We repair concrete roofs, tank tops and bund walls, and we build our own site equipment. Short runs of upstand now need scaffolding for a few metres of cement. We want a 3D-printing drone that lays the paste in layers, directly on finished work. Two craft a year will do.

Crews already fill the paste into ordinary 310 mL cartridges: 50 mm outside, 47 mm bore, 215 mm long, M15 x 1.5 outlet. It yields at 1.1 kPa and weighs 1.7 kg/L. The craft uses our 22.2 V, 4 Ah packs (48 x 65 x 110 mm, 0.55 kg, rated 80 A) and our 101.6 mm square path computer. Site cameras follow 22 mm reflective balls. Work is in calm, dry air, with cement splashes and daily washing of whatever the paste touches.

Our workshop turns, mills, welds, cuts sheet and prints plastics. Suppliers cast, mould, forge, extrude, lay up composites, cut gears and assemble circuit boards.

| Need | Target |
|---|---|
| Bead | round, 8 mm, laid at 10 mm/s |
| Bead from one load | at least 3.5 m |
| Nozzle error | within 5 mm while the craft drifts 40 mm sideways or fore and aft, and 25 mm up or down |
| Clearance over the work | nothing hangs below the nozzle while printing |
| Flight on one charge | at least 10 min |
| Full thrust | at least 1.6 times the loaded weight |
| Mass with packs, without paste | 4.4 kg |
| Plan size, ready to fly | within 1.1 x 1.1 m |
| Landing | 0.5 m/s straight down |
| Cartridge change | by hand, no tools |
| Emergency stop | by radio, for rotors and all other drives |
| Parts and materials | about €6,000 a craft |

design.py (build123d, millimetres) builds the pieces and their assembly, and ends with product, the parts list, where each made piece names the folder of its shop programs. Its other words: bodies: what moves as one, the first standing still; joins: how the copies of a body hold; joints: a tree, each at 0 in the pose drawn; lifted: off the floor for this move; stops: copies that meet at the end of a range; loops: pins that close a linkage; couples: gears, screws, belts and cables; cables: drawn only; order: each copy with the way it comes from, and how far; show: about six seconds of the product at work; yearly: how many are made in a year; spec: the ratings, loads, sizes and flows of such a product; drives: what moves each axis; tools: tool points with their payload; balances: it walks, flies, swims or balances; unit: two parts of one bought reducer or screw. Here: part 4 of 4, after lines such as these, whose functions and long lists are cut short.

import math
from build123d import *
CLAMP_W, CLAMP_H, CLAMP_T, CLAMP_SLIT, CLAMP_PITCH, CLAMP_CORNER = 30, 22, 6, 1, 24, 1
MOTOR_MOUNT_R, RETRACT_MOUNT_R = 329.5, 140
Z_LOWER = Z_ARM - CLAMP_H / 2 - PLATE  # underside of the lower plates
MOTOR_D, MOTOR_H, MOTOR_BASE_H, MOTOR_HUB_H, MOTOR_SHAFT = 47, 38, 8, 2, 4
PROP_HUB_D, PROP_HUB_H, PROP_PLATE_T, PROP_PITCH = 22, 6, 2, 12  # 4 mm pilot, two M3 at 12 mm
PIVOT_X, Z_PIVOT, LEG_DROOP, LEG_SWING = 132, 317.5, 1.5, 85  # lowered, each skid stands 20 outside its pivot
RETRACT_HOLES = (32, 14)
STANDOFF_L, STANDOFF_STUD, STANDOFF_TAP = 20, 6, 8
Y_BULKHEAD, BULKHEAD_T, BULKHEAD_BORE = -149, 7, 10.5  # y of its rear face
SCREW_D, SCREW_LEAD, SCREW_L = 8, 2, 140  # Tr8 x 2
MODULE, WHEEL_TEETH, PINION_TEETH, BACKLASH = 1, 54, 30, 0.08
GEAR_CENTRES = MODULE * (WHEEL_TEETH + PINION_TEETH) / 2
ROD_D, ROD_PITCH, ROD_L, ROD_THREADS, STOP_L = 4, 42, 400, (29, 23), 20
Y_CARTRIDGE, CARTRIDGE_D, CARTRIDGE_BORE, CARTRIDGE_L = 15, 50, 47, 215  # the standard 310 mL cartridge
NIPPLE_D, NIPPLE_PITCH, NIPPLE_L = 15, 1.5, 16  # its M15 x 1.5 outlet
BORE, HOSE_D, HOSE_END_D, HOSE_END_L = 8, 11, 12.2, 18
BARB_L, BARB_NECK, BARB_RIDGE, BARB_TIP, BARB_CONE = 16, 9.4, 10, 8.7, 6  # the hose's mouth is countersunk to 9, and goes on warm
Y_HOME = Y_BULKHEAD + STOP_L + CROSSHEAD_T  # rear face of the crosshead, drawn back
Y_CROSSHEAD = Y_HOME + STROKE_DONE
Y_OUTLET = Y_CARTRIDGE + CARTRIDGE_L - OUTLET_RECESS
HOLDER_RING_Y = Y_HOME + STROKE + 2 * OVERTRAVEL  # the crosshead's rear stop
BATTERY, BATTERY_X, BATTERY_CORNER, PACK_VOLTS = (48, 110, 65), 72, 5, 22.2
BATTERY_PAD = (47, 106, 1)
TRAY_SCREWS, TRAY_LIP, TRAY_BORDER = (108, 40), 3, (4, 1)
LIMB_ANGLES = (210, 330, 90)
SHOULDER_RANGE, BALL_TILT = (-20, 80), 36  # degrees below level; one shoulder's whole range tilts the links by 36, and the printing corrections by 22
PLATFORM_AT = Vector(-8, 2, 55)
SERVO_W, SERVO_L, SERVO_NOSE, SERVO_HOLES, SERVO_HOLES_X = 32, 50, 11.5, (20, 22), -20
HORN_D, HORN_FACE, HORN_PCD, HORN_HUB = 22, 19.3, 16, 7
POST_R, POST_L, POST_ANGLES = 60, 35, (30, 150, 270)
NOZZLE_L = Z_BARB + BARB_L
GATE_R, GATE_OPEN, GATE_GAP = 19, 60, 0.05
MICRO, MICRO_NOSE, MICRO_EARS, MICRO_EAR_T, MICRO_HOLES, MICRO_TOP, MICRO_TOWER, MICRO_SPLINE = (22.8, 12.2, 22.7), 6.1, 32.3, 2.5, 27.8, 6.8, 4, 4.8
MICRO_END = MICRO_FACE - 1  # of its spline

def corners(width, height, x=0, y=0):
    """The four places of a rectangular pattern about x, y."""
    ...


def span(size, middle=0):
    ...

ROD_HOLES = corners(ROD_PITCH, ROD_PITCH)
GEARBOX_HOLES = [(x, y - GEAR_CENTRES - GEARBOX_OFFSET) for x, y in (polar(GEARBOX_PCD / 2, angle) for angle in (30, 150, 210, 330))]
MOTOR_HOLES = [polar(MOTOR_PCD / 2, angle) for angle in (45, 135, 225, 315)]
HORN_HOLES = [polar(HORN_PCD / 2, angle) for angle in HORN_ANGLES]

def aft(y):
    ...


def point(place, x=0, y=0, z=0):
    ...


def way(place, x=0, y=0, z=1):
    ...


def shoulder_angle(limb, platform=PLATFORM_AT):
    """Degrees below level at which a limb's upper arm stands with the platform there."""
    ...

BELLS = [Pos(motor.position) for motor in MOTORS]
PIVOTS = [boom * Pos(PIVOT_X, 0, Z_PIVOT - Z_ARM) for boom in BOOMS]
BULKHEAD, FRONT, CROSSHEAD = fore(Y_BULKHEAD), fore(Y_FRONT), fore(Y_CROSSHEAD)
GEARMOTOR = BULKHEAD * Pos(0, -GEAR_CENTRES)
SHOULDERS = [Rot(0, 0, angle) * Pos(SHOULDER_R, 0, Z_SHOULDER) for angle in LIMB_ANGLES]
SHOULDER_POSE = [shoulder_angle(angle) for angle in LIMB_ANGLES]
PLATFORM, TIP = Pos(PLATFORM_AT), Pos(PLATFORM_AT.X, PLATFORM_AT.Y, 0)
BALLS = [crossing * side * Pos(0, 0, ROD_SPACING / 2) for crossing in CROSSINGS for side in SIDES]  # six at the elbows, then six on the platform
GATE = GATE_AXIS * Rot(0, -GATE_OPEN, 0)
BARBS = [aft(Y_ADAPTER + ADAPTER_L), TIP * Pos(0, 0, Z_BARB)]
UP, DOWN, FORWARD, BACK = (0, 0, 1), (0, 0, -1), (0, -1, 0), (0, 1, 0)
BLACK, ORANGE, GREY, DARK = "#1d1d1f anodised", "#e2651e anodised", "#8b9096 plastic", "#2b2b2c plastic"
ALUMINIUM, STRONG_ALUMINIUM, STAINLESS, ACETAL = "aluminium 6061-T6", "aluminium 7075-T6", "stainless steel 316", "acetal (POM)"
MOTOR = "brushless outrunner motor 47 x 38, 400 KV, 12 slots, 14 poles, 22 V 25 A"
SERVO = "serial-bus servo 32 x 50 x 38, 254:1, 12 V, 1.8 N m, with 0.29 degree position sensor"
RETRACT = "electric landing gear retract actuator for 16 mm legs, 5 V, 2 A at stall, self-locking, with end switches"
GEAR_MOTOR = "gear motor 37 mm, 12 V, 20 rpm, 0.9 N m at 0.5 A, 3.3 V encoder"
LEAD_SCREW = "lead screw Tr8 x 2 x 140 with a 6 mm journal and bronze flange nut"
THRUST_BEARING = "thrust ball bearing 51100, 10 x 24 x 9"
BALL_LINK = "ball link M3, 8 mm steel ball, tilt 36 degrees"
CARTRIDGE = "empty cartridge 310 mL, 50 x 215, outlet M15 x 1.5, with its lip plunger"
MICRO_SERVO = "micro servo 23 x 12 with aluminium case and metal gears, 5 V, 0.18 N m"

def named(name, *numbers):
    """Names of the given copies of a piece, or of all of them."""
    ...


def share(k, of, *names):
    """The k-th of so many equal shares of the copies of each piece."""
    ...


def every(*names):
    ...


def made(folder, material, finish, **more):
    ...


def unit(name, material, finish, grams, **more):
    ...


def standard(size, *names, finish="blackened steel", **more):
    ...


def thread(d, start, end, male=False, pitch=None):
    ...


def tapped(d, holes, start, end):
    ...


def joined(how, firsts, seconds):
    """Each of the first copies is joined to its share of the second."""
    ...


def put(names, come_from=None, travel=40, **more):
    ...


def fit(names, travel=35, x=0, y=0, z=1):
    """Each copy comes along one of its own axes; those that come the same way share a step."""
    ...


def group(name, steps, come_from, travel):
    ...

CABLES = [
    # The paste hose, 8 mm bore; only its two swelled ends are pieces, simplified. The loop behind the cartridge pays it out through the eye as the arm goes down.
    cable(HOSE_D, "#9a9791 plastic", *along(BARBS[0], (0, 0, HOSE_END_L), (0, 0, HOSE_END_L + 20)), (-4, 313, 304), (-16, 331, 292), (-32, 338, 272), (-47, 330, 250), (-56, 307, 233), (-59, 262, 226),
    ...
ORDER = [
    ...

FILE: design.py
    put(every("Foam pad", "Receiver", "Computer regulator", "Autopilot regulator"), UP), put(["Autopilot-1"], UP), put(["Deck-1"], UP),
    *group("case", [put(["Computer case-1"]), *fit(every("Case insert"))], UP, 40),
    *fit(every("Deck screw")), put(["Computer-1"], UP), put(["Computer lid-1"], UP), *fit(every("Lid screw")), *fit(every("Marker"), 12, z=-1),
    *fit(every("USB plug", "Micro USB plug"), 20, x=1, z=0), *fit(every("Supply plug"), 20),
    # The cartridge is filled on the bench, and its plunger pushed in and bled there. To change it, the union nut and the four knurled nuts come off.
    put(every("Seat nut"), BACK), put(every("Cartridge", "Cartridge plunger"), BACK, CARTRIDGE_L + 20), put(["Outlet plate-1"], BACK), *fit(every("Knurled nut")), put(["Outlet seal-1"], BACK),
    *group("hose tail", [put(["Outlet adapter-1"]), put(["Union nut-1"], BACK), *fit(["Hose end-1"], 22), *fit(["Hose ferrule-1"], 22)], BACK, 30),
    *group("nozzle", [put(["Nozzle-1"]), *fit(["Hose end-2"], 22), *fit(["Hose ferrule-2"], 22)], UP, NOZZLE_L + 12), *fit(every("Nozzle set screw")),
    put(every("Battery"), path=[(0, 0, TRAY_LIP - BATTERY_PAD[2] + 0.3), (0, BATTERY[1] + 20, 0)]), *fit(every("Hook pad"), 10), put(every("Battery strap"), in_place="tied"),
    put(named("Power plug", 1, 2, 4), FORWARD, 150), put(named("Power plug", 3), path=[(0, 0, -20), (0, -150, 0)]),
    put(every("Propeller CCW", "Propeller CW"), UP), *fit(every("Propeller plate")), *fit(every("Propeller screw")),
]

SPIN = {f"rotor {k}": 1440 * hand for k, hand in zip(range(1, 5), (1, -1, 1, -1))}


def printing(turns, plunger, x, y, z, **more):
    shoulders = {f"shoulder {k}": round(shoulder_angle(limb, Vector(x, y, z + PLATFORM_AT.Z)) - pose, 1) for k, (limb, pose) in enumerate(zip(LIMB_ANGLES, SHOULDER_POSE), 1)}
    return {"move": {**{name: angle * turns for name, angle in SPIN.items()}, "plunger": plunger, **shoulders, **more}, "seconds": 0.9, "steady": True}


product = {
    "name": "3D-printing quadcopter with delta arm",
    "yearly": 2,
    "balances": True,
    "pieces": {
        "Lower plate": made("lower_plate", ALUMINIUM, BLACK),
        "Upper plate": made("upper_plate", ALUMINIUM, BLACK),
        "Motor plate": made("motor_plate", ALUMINIUM, BLACK),
        "Mount plate": made("mount_plate", ALUMINIUM, BLACK),
        "Deck": made("deck", ALUMINIUM, BLACK),
        "Carrier": made("carrier", STRONG_ALUMINIUM, BLACK),
        "Arm": made("arm", STRONG_ALUMINIUM, BLACK),
        "Boom": made("boom", STRONG_ALUMINIUM, BLACK),
        "Leg": made("leg", STRONG_ALUMINIUM, BLACK),
        "Skid": made("skid", STRONG_ALUMINIUM, BLACK),
        "Rail": made("rail", STRONG_ALUMINIUM, BLACK),
        "Upper arm": made("upper_arm", STRONG_ALUMINIUM, BLACK),
        "Forearm": made("forearm", STRONG_ALUMINIUM, BLACK),
        "Push tube": made("push_tube", STRONG_ALUMINIUM, "aluminium"),
        **{name: made("clamp", ALUMINIUM, finish, threads=[thread(3, (x, CLAMP_H / 2, CLAMP_T / 2), (x, CLAMP_SLIT / 2, CLAMP_T / 2)) for x in span(CLAMP_PITCH)])
           for name, finish in (("Root clamp", BLACK), ("Outer clamp", ORANGE))},
        "Bulkhead": made("bulkhead", ALUMINIUM, BLACK, threads=tapped(ROD_D, ROD_HOLES, 0, BULKHEAD_T)),
        "Outlet plate": made("outlet_plate", ALUMINIUM, "aluminium"),
        "Crosshead": made("crosshead", ACETAL, "white plastic"),
        "Gear wheel": made("gear_wheel", STRONG_ALUMINIUM, "aluminium"),
        "Pinion": made("pinion", "brass C360", "brass"),
        "Thrust collar": made("thrust_collar", "stainless steel 303", "stainless steel"),
        "Tie rod": made("tie_rod", STRONG_ALUMINIUM, "#55555a anodised", threads=[thread(ROD_D, (0, 0, 0), (0, 0, ROD_THREADS[0]), True), thread(ROD_D, (0, 0, ROD_L), (0, 0, ROD_L - ROD_THREADS[1]), True)]),
        "Piston": made("piston", ACETAL, "white plastic"),
        "Union nut": made("union_nut", ACETAL, "white plastic"),
        "Outlet adapter": made("outlet_adapter", STAINLESS, "stainless steel"),
        "Nozzle": made("nozzle", STAINLESS, "stainless steel"),
        "Cross pin": made("cross_pin", STRONG_ALUMINIUM, "aluminium"),
        "Computer case": made("computer_case", "PA12", GREY),
        "Left tray": made("left_tray", "PETG", GREY),
        "Right tray": made("right_tray", "PETG", GREY),
        **{name: made(name.lower().replace(" ", "_"), "PA12", DARK)
           for name in ("Computer lid", "Tee", "Hanger", "Holder", "Gear housing", "Delta base", "Fork", "Arm socket", "Elbow", "Platform", "Gate holder", "Gate cover")},
        "Hose collar": made("hose_collar", "PA12", GREY),
        "Gate": made("gate", "PA12", GREY),
        "Power board": made("power_board", "FR4", "green"),
        "Extruder board": made("extruder_board", "FR4", "green"),
        "Motor base": unit(MOTOR, "aluminium", BLACK, 26, threads=tapped(3, MOTOR_HOLES, 0, 5)),
        "Motor stator": unit(MOTOR, "copper", "copper", 76),
        "Motor bearing": unit(MOTOR, "bearing steel", "steel", 1),
        "Motor bell": unit(MOTOR, "steel", "#2a2a2d paint", 56, threads=tapped(3, [(0, y) for y in span(PROP_PITCH)], MOTOR_H + MOTOR_HUB_H, MOTOR_H + MOTOR_HUB_H - 6)),
        "Propeller CCW": unit("carbon propeller 17 x 5.8, anticlockwise", "carbon composite", "#9c9c9e plastic", 26),
        "Propeller CW": unit("carbon propeller 17 x 5.8, clockwise", "carbon composite", "#9c9c9e plastic", 26),
        "Propeller plate": unit("propeller cover plate, 12 mm pattern", "aluminium", "aluminium", 1.8),
        "Speed controller": unit("brushless speed controller 40 A, 6 cells, sleeved, with a current limit set to 25 A", "circuit board", DARK, 28),
        "Cable tie": unit("cable tie 2.5 x 160, nylon, 80 N", "pa66", "white plastic", 0.45, flexible=True),
        "Navigation light": unit("red LED navigation light 5 V 0.5 W, plug for 18 mm tube", "PC", "#ff3a14 plastic", 3),
        "Tube plug": unit("rubber end plug for 18 mm tube", "rubber", "black rubber", 1),
        "Retract": unit(RETRACT, "PA6-GF30", DARK, 48, threads=tapped(3, corners(*RETRACT_HOLES, x=RETRACT_MOUNT_R - PIVOT_X), Z_LOWER - Z_PIVOT, Z_LOWER - Z_PIVOT - 7)),
        "Retract trunnion": unit(RETRACT, "aluminium", "aluminium", 17),
        "Skid cap": unit("rubber ball cap for 10 mm tube", "rubber", "black rubber", 2.5),
        "Board spacer": unit("round spacer M3 x 3, bore 3.2, outside 6, nylon", "nylon", "white plastic", 0.07),
        "Pack fuse": unit("strip fuse 70 A 32 V, MIDI, sleeved", "PA6", "#b3261e plastic", 6),
        "Foam pad": unit("damping foam tape, adhesive on both sides, 3 mm", "foam", "white", 1),
        "Autopilot": unit("autopilot with inertial sensors, cased, 5 V 1 W", "ABS", "#b9d3ea plastic", 38),
        "Receiver": unit("radio receiver 2.4 GHz with an on-off output, 5 V 0.3 W", "ABS", DARK, 6),
        "Computer regulator": unit("step-down regulator module 19 V 4 A", "circuit board", DARK, 20),
        "Autopilot regulator": unit("step-down regulator module 5 V 3 A", "circuit board", "#b08d3c plastic", 6),
        "Servo regulator": unit("step-down regulator module 12 V 8 A, sleeved", "circuit board", "#d9d5b8 plastic", 28),
        "Bus adapter": unit("USB adapter for a half-duplex servo bus, cased, 5 V 0.2 W", "ABS", DARK, 5),
        "Deck standoff": unit("hexagon standoff M3 x 20 + 6, male-female, aluminium", "aluminium", "aluminium", 1.4,
                              threads=[thread(3, (0, 0, 0), (0, 0, -STANDOFF_STUD), True), *tapped(3, [(0, 0)], STANDOFF_L, STANDOFF_L - STANDOFF_TAP)]),
        "Stop nut": unit("hexagon standoff M4 x 20, female-female, aluminium", "aluminium", "aluminium", 1.7, threads=tapped(ROD_D, [(0, 0)], 0, STOP_L)),
        "Post": unit("hexagon standoff M3 x 35, female-female, nylon", "nylon", "white plastic", 1.4, threads=tapped(3, [(0, 0)], 0, POST_L)),
        "Computer": unit("single-board computer 4 x 4 inch with blower and heat sink, 19 V 28 W", "circuit board", "#1f3a2c plastic", 200),
        "Marker": unit("reflective marker ball 22 mm", "foam", "#b4b4b4 plastic", 3),
        "Tip marker": unit("reflective marker ball 8 mm", "foam", "#b4b4b4 plastic", 0.3),
        "USB plug": unit("USB A plug, moulded on its lead", "PVC", DARK, 6),
        "Micro USB plug": unit("micro USB plug, moulded on its lead", "PVC", DARK, 2),
        "Supply plug": unit("DC plug 5.5 x 2.5, moulded on its lead", "PVC", DARK, 5),
        "Power plug": unit("XT60 plug and socket, 60 A", "nylon", "#e8b23a plastic", 7),
        "Battery": unit("lithium polymer battery pack 6S 22.2 V 4 Ah 20 C, with balance lead", "lithium polymer", "#1f8a55 plastic", 550),
        "Tray pad": unit("self-adhesive anti-slip foam pad, 1 mm", "foam", "black", 1),
        "Arm grommet": unit("soft rubber grommet 10 x 7, bent to an 18 mm tube", "rubber", "black rubber", 0.4, flexible=True),
        "Magnet": unit("ring magnet 8 x 3 x 3, magnetised along, neodymium", "neodymium magnet", "nickel", 0.97),
        "Magnet screw": unit("nylon button head screw M2.5 x 10", "nylon", "white plastic", 0.1, threads=[thread(2.5, (0, 0, 0), (0, 0, -10), True)]),
        "Piston pin": unit("slotted spring pin ISO 8752 3 x 20, heavy duty, 6.32 kN", "spring steel", "oiled spring steel", 0.66),
        "Arm pin": unit("slotted spring pin ISO 8752 2 x 12, heavy duty, 2.82 kN", "spring steel", "oiled spring steel", 0.18),
        "Hook pad": unit("self-adhesive hook-and-loop pad", "fabric", "black", 0.3),
        "Battery strap": unit("hook-and-loop battery strap 20 x 300 with buckle", "webbing", "black", 5, flexible=True),
        "End switch": unit("reed switch, normally closed, flat case, 30 to 35 AT, 0.25 A", "ABS", DARK, 2),
        "Thrust washer": unit(THRUST_BEARING, "bearing steel 100Cr6", "ground steel", 7.4),
        "Thrust balls": unit(THRUST_BEARING, "bearing steel 100Cr6 balls in a pressed steel cage", "bright steel", 5),
        "Thrust race": unit(THRUST_BEARING, "bearing steel 100Cr6", "ground steel", 7.6),
        "Lead screw": unit(LEAD_SCREW, "stainless steel", "stainless steel", 54),
        "Lead nut": unit(LEAD_SCREW, "bronze", "bronze", 12),
        "Gearmotor": unit(GEAR_MOTOR, "steel", "steel", 185, threads=tapped(3, [(x, y + GEAR_CENTRES) for x, y in GEARBOX_HOLES], 0, -4)),
        "Gearmotor shaft": unit(GEAR_MOTOR, "steel", "steel", 6),
        "Cartridge": unit(CARTRIDGE, "HDPE", "white plastic", 48, threads=[thread(NIPPLE_D, (0, 0, CARTRIDGE_L), (0, 0, CARTRIDGE_L + NIPPLE_L - 3), True, NIPPLE_PITCH)]),
        "Cartridge plunger": unit(CARTRIDGE, "LDPE", "white plastic", 6),
        "Hose end": unit("polyurethane hose 8 x 11", "TPU", "#9a9791 plastic", 1.1),
        "Hose ferrule": unit("crimp ferrule 13 x 8 for an 11 mm hose", "stainless steel", "stainless steel", 1.2),
        "Servo": unit(SERVO, "PA6-GF30", "#1b1b1c plastic", 48, threads=tapped(2.5, corners(*SERVO_HOLES, x=SERVO_HOLES_X), SERVO_W / 2, SERVO_W / 2 - 5)),
        **{name: unit(SERVO, material, finish, grams, threads=[thread(2, (x, HORN_FACE, z), (x, SERVO_W / 2, z)) for x, z in HORN_HOLES])
           for name, material, finish, grams in (("Servo horn", "aluminium", "aluminium", 5), ("Servo idler", "aluminium", BLACK, 4))},
        "Link ball": unit(BALL_LINK, "steel", "chrome", 1.7),
        "Ball link": unit(BALL_LINK, "PA6-GF30", "#e4e4e4 plastic", 0.6),
        "Gate servo": unit(MICRO_SERVO, "aluminium", "#a8303a paint", 12.3),
        "Gate servo output": unit(MICRO_SERVO, "brass", "brass", 0.6, threads=tapped(2, [(0, 0)], MICRO_END, MICRO_TOP + 2.5)),
        "Gate horn": unit("single-arm horn for a 4.8 mm servo spline", "aluminium", "aluminium", 0.3),
        **standard("BEARING 686", "Bearing outer ring", "Bearing inner ring", finish="steel"),
        **standard("ISO7380 M3x25", "Leg bolt"),
        **standard("ISO7380 M3x18", "Root screw", "Mount screw"),
        **standard("ISO7380 M3x16", "Link screw", finish="stainless steel"),
        **standard("ISO7380 M3x12", "Propeller screw", "Board screw", "Bulkhead screw", "Housing screw", "Base screw", "Pinch screw"),
        **standard("ISO7380 M3x10", "Tray screw"),
        **standard("ISO7380 M3x8", "Deck screw", "Post screw", "Tube screw"),
        **standard("ISO7380 M3x6", "Upper plate screw", "Motor plate screw", "Motor screw", "Retract screw", "Hanger screw", "Gearmotor screw", "Carrier screw"),
        **standard("ISO7380 M2.5x10", "Servo screw"),
        **standard("ISO4762 M3x10", "Lead nut screw"),
        **standard("ISO4762 M3x8", "Lid screw"),
        **standard("ISO4762 M2x10", "Collar screw", finish="stainless steel"),
        **standard("ISO4762 M2x8", "Extruder board screw"),
        **standard("ISO4762 M2x6", "Socket screw", "Gate screw", finish="stainless steel"),
        **standard("TAPPING 2x10", "Gate servo screw", finish="zinc steel"),
        **standard("ISO4762 M2x5", "Horn screw", finish="stainless steel"),
        **standard("ISO10642 M3x10", "Tray sunk screw"),
        **standard("ISO4026 M3x5", "Gear set screw"),
        **standard("ISO4026 M3x8", "Nozzle set screw", finish="stainless steel"),
        **standard("ISO10511 M3", "Leg nut", "Board nut", "Tray nut", finish="zinc steel"),
        **standard("ISO10511 M4", "Seat nut", finish="zinc steel"),
        **standard("ISO4032 M2", "Extruder board nut", finish="zinc steel"),
        **standard("DIN466 M4", "Knurled nut", finish="stainless steel"),
        **standard("INSERT M3x5", "Case insert", "Hanger insert", "Holder insert", "Housing insert", finish="brass"),
        **standard("INSERT M3x4", "Nozzle insert", finish="brass"),
        **standard("INSERT M2x4", "Fork insert", "Gate holder insert", finish="brass"),
        **standard("ORING 8x2.5", "Outlet seal", finish="black rubber", material="rubber EPDM"),
    },
    "bodies": {
        "frame": ["Lower plate-1"],
        **{f"rotor {k}": share(k, 4, "Motor bell", "Propeller plate", "Propeller screw") + named("Propeller CCW" if k % 2 else "Propeller CW", (k + 1) // 2) for k in range(1, 5)},
        **{f"leg {k}": share(k, 2, "Retract trunnion", "Leg", "Tee", "Leg bolt", "Leg nut", "Skid", "Skid cap") for k in (1, 2)},
        "plunger": every("Crosshead", "Lead nut", "Lead nut screw", "Magnet", "Magnet screw", "Push tube", "Tube screw", "Piston", "Piston pin", "Cartridge plunger"),
        "lead screw": every("Lead screw", "Thrust collar", "Thrust race", "Thrust balls", "Bearing inner ring", "Gear wheel") + ["Gear set screw-1"],
        "pinion": ["Gearmotor shaft-1", "Pinion-1", "Gear set screw-2"],
        **{f"upper arm {k}": share(k, 3, "Servo horn", "Servo idler", "Fork", "Horn screw", "Fork insert", "Arm socket", "Socket screw", "Upper arm", "Arm pin", "Elbow")
           + share(k, 6, "Cross pin", "Link ball", "Link screw") for k in (1, 2, 3)},
        **{f"rod {k}": named("Forearm", k) + named("Ball link", k, k + 6) for k in range(1, 7)},
        "platform": every("Platform", "Hose collar", "Collar screw", "Gate holder", "Gate holder insert", "Nozzle", "Nozzle insert", "Nozzle set screw", "Gate servo", "Gate cover", "Gate servo screw", "Tip marker")
        + share(2, 2, "Cross pin", "Link ball", "Link screw", "Hose end", "Hose ferrule"),
        "gate": every("Gate servo output", "Gate horn", "Gate", "Gate screw"),
    },
    "joins": [
        *joined("clamp", every("Root clamp"), every("Arm", "Boom")), *joined("clamp", every("Outer clamp"), every("Arm", "Boom")),
        *([hanger, rail, "clamp"] for hanger in every("Hanger") for rail in every("Rail")),
        *joined("tie", every("Cable tie"), every("Speed controller")), *joined("tie", every("Cable tie"), named("Mount plate", 1, 2, 3, 4)),
        *joined("tie", every("Battery strap"), every("Battery")),  # drawn tight through its buckle and closed by hook and loop
        *joined("press", every("Tube plug"), named("Arm", 3, 4) + every("Boom")), *joined("press", every("Skid cap"), every("Skid")),
        # Epoxy
        *joined("glue", every("Navigation light"), named("Arm", 1, 2)), *joined("glue", every("Skid"), every("Tee")),
        *joined("glue", every("Leg"), every("Retract trunnion")), *joined("glue", every("Leg"), every("Tee")), *joined("glue", every("Rail"), ["Holder-1"]),
        *joined("glue", every("Marker"), ["Computer lid-1"]), ["Tip marker-1", "Gate holder-1", "glue"], ["Bearing outer ring-2", "Gear housing-1", "glue"],
        *joined("glue", every("Upper arm"), every("Arm socket")), *joined("glue", every("Upper arm"), every("Elbow")),
        *joined("glue", every("Cross pin"), every("Elbow") + ["Platform-1"] * 3), *joined("glue", every("Ball link"), every("Forearm") * 2),
        # Adhesive tape, which peels off; the tape itself isn't drawn
        *joined("glue", every("Foam pad", "Receiver", "Computer regulator", "Autopilot regulator"), ["Upper plate-1"]), *joined("glue", every("Pack fuse"), ["Lower plate-1"]),
        ["Autopilot-1", "Foam pad-1", "glue"], ["Servo regulator-1", "Carrier-1", "glue"], ["Bus adapter-1", "Delta base-1", "glue"], *joined("glue", every("End switch"), ["Holder-1"]),
        *joined("glue", every("Hook pad"), every("Battery")), *joined("glue", every("Tray pad"), every("Left tray", "Right tray")),
        # Plugs, held by the springs in their sockets
        *joined("press", every("USB plug", "Supply plug"), ["Computer-1"]), ["Micro USB plug-1", "Autopilot-1", "press"],
        # Knurled inserts, melted in
        *(join for inserts, pieces in (("Case insert", "Computer case"), ("Hanger insert", "Hanger"), ("Holder insert", "Holder"), ("Housing insert", "Gear housing"), ("Fork insert", "Fork"),
                                       ("Gate holder insert", "Gate holder"), ("Nozzle insert", "Gate holder"))
          for join in joined("press", every(inserts), every(pieces))),
        ["Bearing outer ring-1", "Bulkhead-1", "press"], ["Thrust race-1", "Thrust collar-1", "press"], ["Push tube-1", "Crosshead-1", "press"],
        ["Piston pin-1", "Piston-1", "press"], *joined("press", every("Arm pin"), every("Upper arm")),  # spring pins, 0.4 larger when free, and drawn as fitted
        *joined("press", every("Arm pin")[0::2], every("Arm socket")), *joined("press", every("Arm pin")[1::2], every("Elbow")),
        ["Cartridge plunger-1", "Piston-1", "press"],  # its soft skirt is a push fit of a few newtons, which keeps it square and lets go as the cartridge comes off
        ["Gate horn-1", "Gate servo output-1", "press"],  # a spline
        *joined("press", every("Bearing inner ring"), ["Lead screw-1"]),  # a push fit by hand, so that the housing comes off
        *joined("press", every("Hose end"), ["Outlet adapter-1", "Nozzle-1"]), *joined("crimp", every("Hose ferrule"), every("Hose end")),
    ],
    "joints": [
        *({"name": f"rotor {k}", "type": "hinge", "on": "frame", "moves": f"rotor {k}", "at": bell.position, "axis": UP} for k, bell in enumerate(BELLS, 1)),
        *({"name": f"leg {k}", "type": "hinge", "on": "frame", "moves": f"leg {k}", "at": pivot.position, "axis": way(pivot, 0, 1, 0), "range": [0, LEG_SWING], "lifted": True} for k, pivot in enumerate(PIVOTS, 1)),
        {"name": "plunger", "type": "slide", "on": "frame", "moves": "plunger", "at": CROSSHEAD.position, "axis": BACK, "range": [Y_HOME - Y_CROSSHEAD, HOLDER_RING_Y - Y_CROSSHEAD]},
        {"name": "lead screw", "type": "hinge", "on": "frame", "moves": "lead screw", "at": FRONT.position, "axis": BACK},
        {"name": "pinion", "type": "hinge", "on": "frame", "moves": "pinion", "at": GEARMOTOR.position, "axis": BACK},
        *({"name": f"shoulder {k}", "type": "hinge", "on": "frame", "moves": f"upper arm {k}", "at": shoulder.position, "axis": way(shoulder, 0, 1, 0), "range": [end - pose for end in SHOULDER_RANGE]}
          for k, (shoulder, pose) in enumerate(zip(SHOULDERS, SHOULDER_POSE), 1)),
        *({"name": f"elbow {k}", "type": "ball", "on": f"upper arm {(k + 1) // 2}", "moves": f"rod {k}", "at": ball.position, "axis": way(ball), "range": span(2 * BALL_TILT)} for k, ball in enumerate(BALLS[:6], 1)),
        {"name": "wrist", "type": "ball", "on": "rod 1", "moves": "platform", "at": BALLS[6].position, "axis": way(BALLS[6]), "range": span(2 * BALL_TILT)},
        {"name": "gate", "type": "hinge", "on": "platform", "moves": "gate", "at": GATE.position, "axis": BACK, "range": [0, GATE_OPEN]},
    ],
    "stops": [{"joint": "plunger", "at": Y_HOME - Y_CROSSHEAD, "between": ["Crosshead-1", "Stop nut-1"]}, {"joint": "plunger", "at": HOLDER_RING_Y - Y_CROSSHEAD, "between": ["Crosshead-1", "Holder-1"]}],
    "loops": [{"between": [f"rod {k}", "platform"], "type": "ball", "at": ball.position, "axis": way(ball)} for k, ball in enumerate(BALLS[7:], 2)],
    "couples": [
        {"follows": "lead screw", "drive": "plunger", "ratio": -360 / SCREW_LEAD, "between": ["Lead screw-1", "Lead nut-1"], "unit": True},
        {"follows": "pinion", "drive": "lead screw", "ratio": -WHEEL_TEETH / PINION_TEETH, "between": ["Pinion-1", "Gear wheel-1"]},
    ],
    "drives": [
        # A propeller takes 0.27 N m in hover, and 0.5 N m at 5,900 rpm for 25 N; the controller's 25 A limit lies a little above that. The four lift 1.85 times the 5.5 kg that fly.
        *({"joint": f"rotor {k}", "by": share(k, 4, "Motor base", "Motor bell"), "rated": 0.3, "peak": 0.5, "speed": 5900 * 6} for k in range(1, 5)),
        # Standing, a leg asks 0.55 N m of its retract, and 2 N m in a landing at 0.5 m/s.
        *({"joint": f"leg {k}", "by": share(k, 2, "Retract", "Retract trunnion"), "rated": 1.2, "peak": 3, "speed": 20} for k in (1, 2)),
        # The computer moves the shoulders together, and keeps the nozzle within 75 of the middle, where no link tilts beyond its 36 degrees.
        *({"joint": f"shoulder {k}", "by": share(k, 3, "Servo", "Servo horn"), "rated": 0.6, "peak": 1.8, "speed": 580} for k in (1, 2, 3)),
        # The paste yields at 1.1 kPa: 0.75 m of passage need 4.1 bar, or 800 N with the lips' drag. That is 0.41 N m at the gearmotor, and the driver's 0.36 A limit it to 0.6.
        # The same limit holds while it backs off under pressure. Running home, it is 0.125 A, or 200 N, which the 686 bearing and the stop nuts bear. 11 rpm at the screw feed 0.37 mm/s, and printing needs 0.294.
        {"joint": "plunger", "by": ["Gearmotor-1", "Gearmotor shaft-1"], "rated": 800, "peak": 1200, "speed": 0.37},
        # The plunger backs off to let the pressure down, and then the gate cuts the strand and holds the drip.
        {"joint": "gate", "by": ["Gate servo-1", "Gate servo output-1"], "rated": 0.06, "peak": 0.18, "speed": 600},
    ],
    "tools": [{"on": "Nozzle-1", "at": TIP.position, "payload_kg": 0.05}],  # its share of the filled hose
    # Rails
    #   22.2 V from two 6S packs in parallel, 30 A in hover and 110 A at the most: XT60 plugs, a 70 A fuse each, power board, shunts
    #   22.2 V, 25 A at the most each: four speed controllers, by leads inside the arms and bullet plugs; three phase leads from each to its motor
    #   5 V 3 A, fuse F1 and the autopilot regulator: autopilot and receiver, and nothing else
    #   19 V 4 A, fuse F4 and the computer regulator: computer, by the barrel plug; USB from it to the autopilot and to the servos' bus adapter
    # Behind the stop switch Q1
    #   12 V 8 A, fuse F2 and the servo regulator: three shoulder servos with their sensors on one chained bus, 2.2 A each at stall
    #   12 V 2 A, fuse F3 and the extruder board's converter: gearmotor by its H-bridge; 3.3 V from it for the encoder and the serial link to the autopilot.
    #     Each end switch lies in one input of the bridge, so that an open switch or a broken lead stops that direction.
    #   5 V 5 A, fuse F5 and the power board's converter: each retract (F6, F7), the gate's servo (F8) and the lights (F9), each on a socket of its own
    # F1 to F9 reset themselves, and need no access.
    # The packs have no protection circuit, which would drop the craft: the autopilot reads their voltage, and lands at 3.5 V a cell.
    # Stop: the radio's kill switch makes the autopilot cut the four rotors; by a lead of its own from the receiver it opens Q1, which cuts the seven other drives. The XT60 plugs isolate the packs.
    "cables": CABLES,
    "order": ORDER,
    "show": [
        printing(1, 6, -45, 0, 5, **{"leg 1": 0, "leg 2": 0}),
        printing(2, 12, 0, -45, 5),
        printing(3, 18, 45, 0, 5),
        printing(4, 24, 0, 45, 5),
        printing(5, 30, -45, 0, 5, gate=0),
        printing(6, 28, 0, 0, 30, gate=GATE_OPEN, **{"leg 1": 0, "leg 2": 0}),
        printing(7, 28, 0, 0, 30, gate=GATE_OPEN, **{"leg 1": LEG_SWING, "leg 2": LEG_SWING}),
    ],
    "spec": {
        "grams": 4400,
        "volts": PACK_VOLTS,
        "flows": [  # the hose joins the two passages
            {"of": "cement paste", "bar": 4.6, "in": point(aft(Y_OUTLET - 10)), "out": point(BARBS[0], z=BARB_L), "bore": BORE},
            {"of": "cement paste", "bar": 0.5, "in": point(BARBS[1], z=BARB_L), "out": point(TIP, z=1), "bore": BORE},
        ],
        "mates": [["Union nut-1", "M15x1.5"]],
        "loads": [{"on": "Piston-1", "newtons": 800, "way": FORWARD}, *({"on": copy, "newtons": 25, "way": UP} for copy in every("Motor base"))],
    },
}
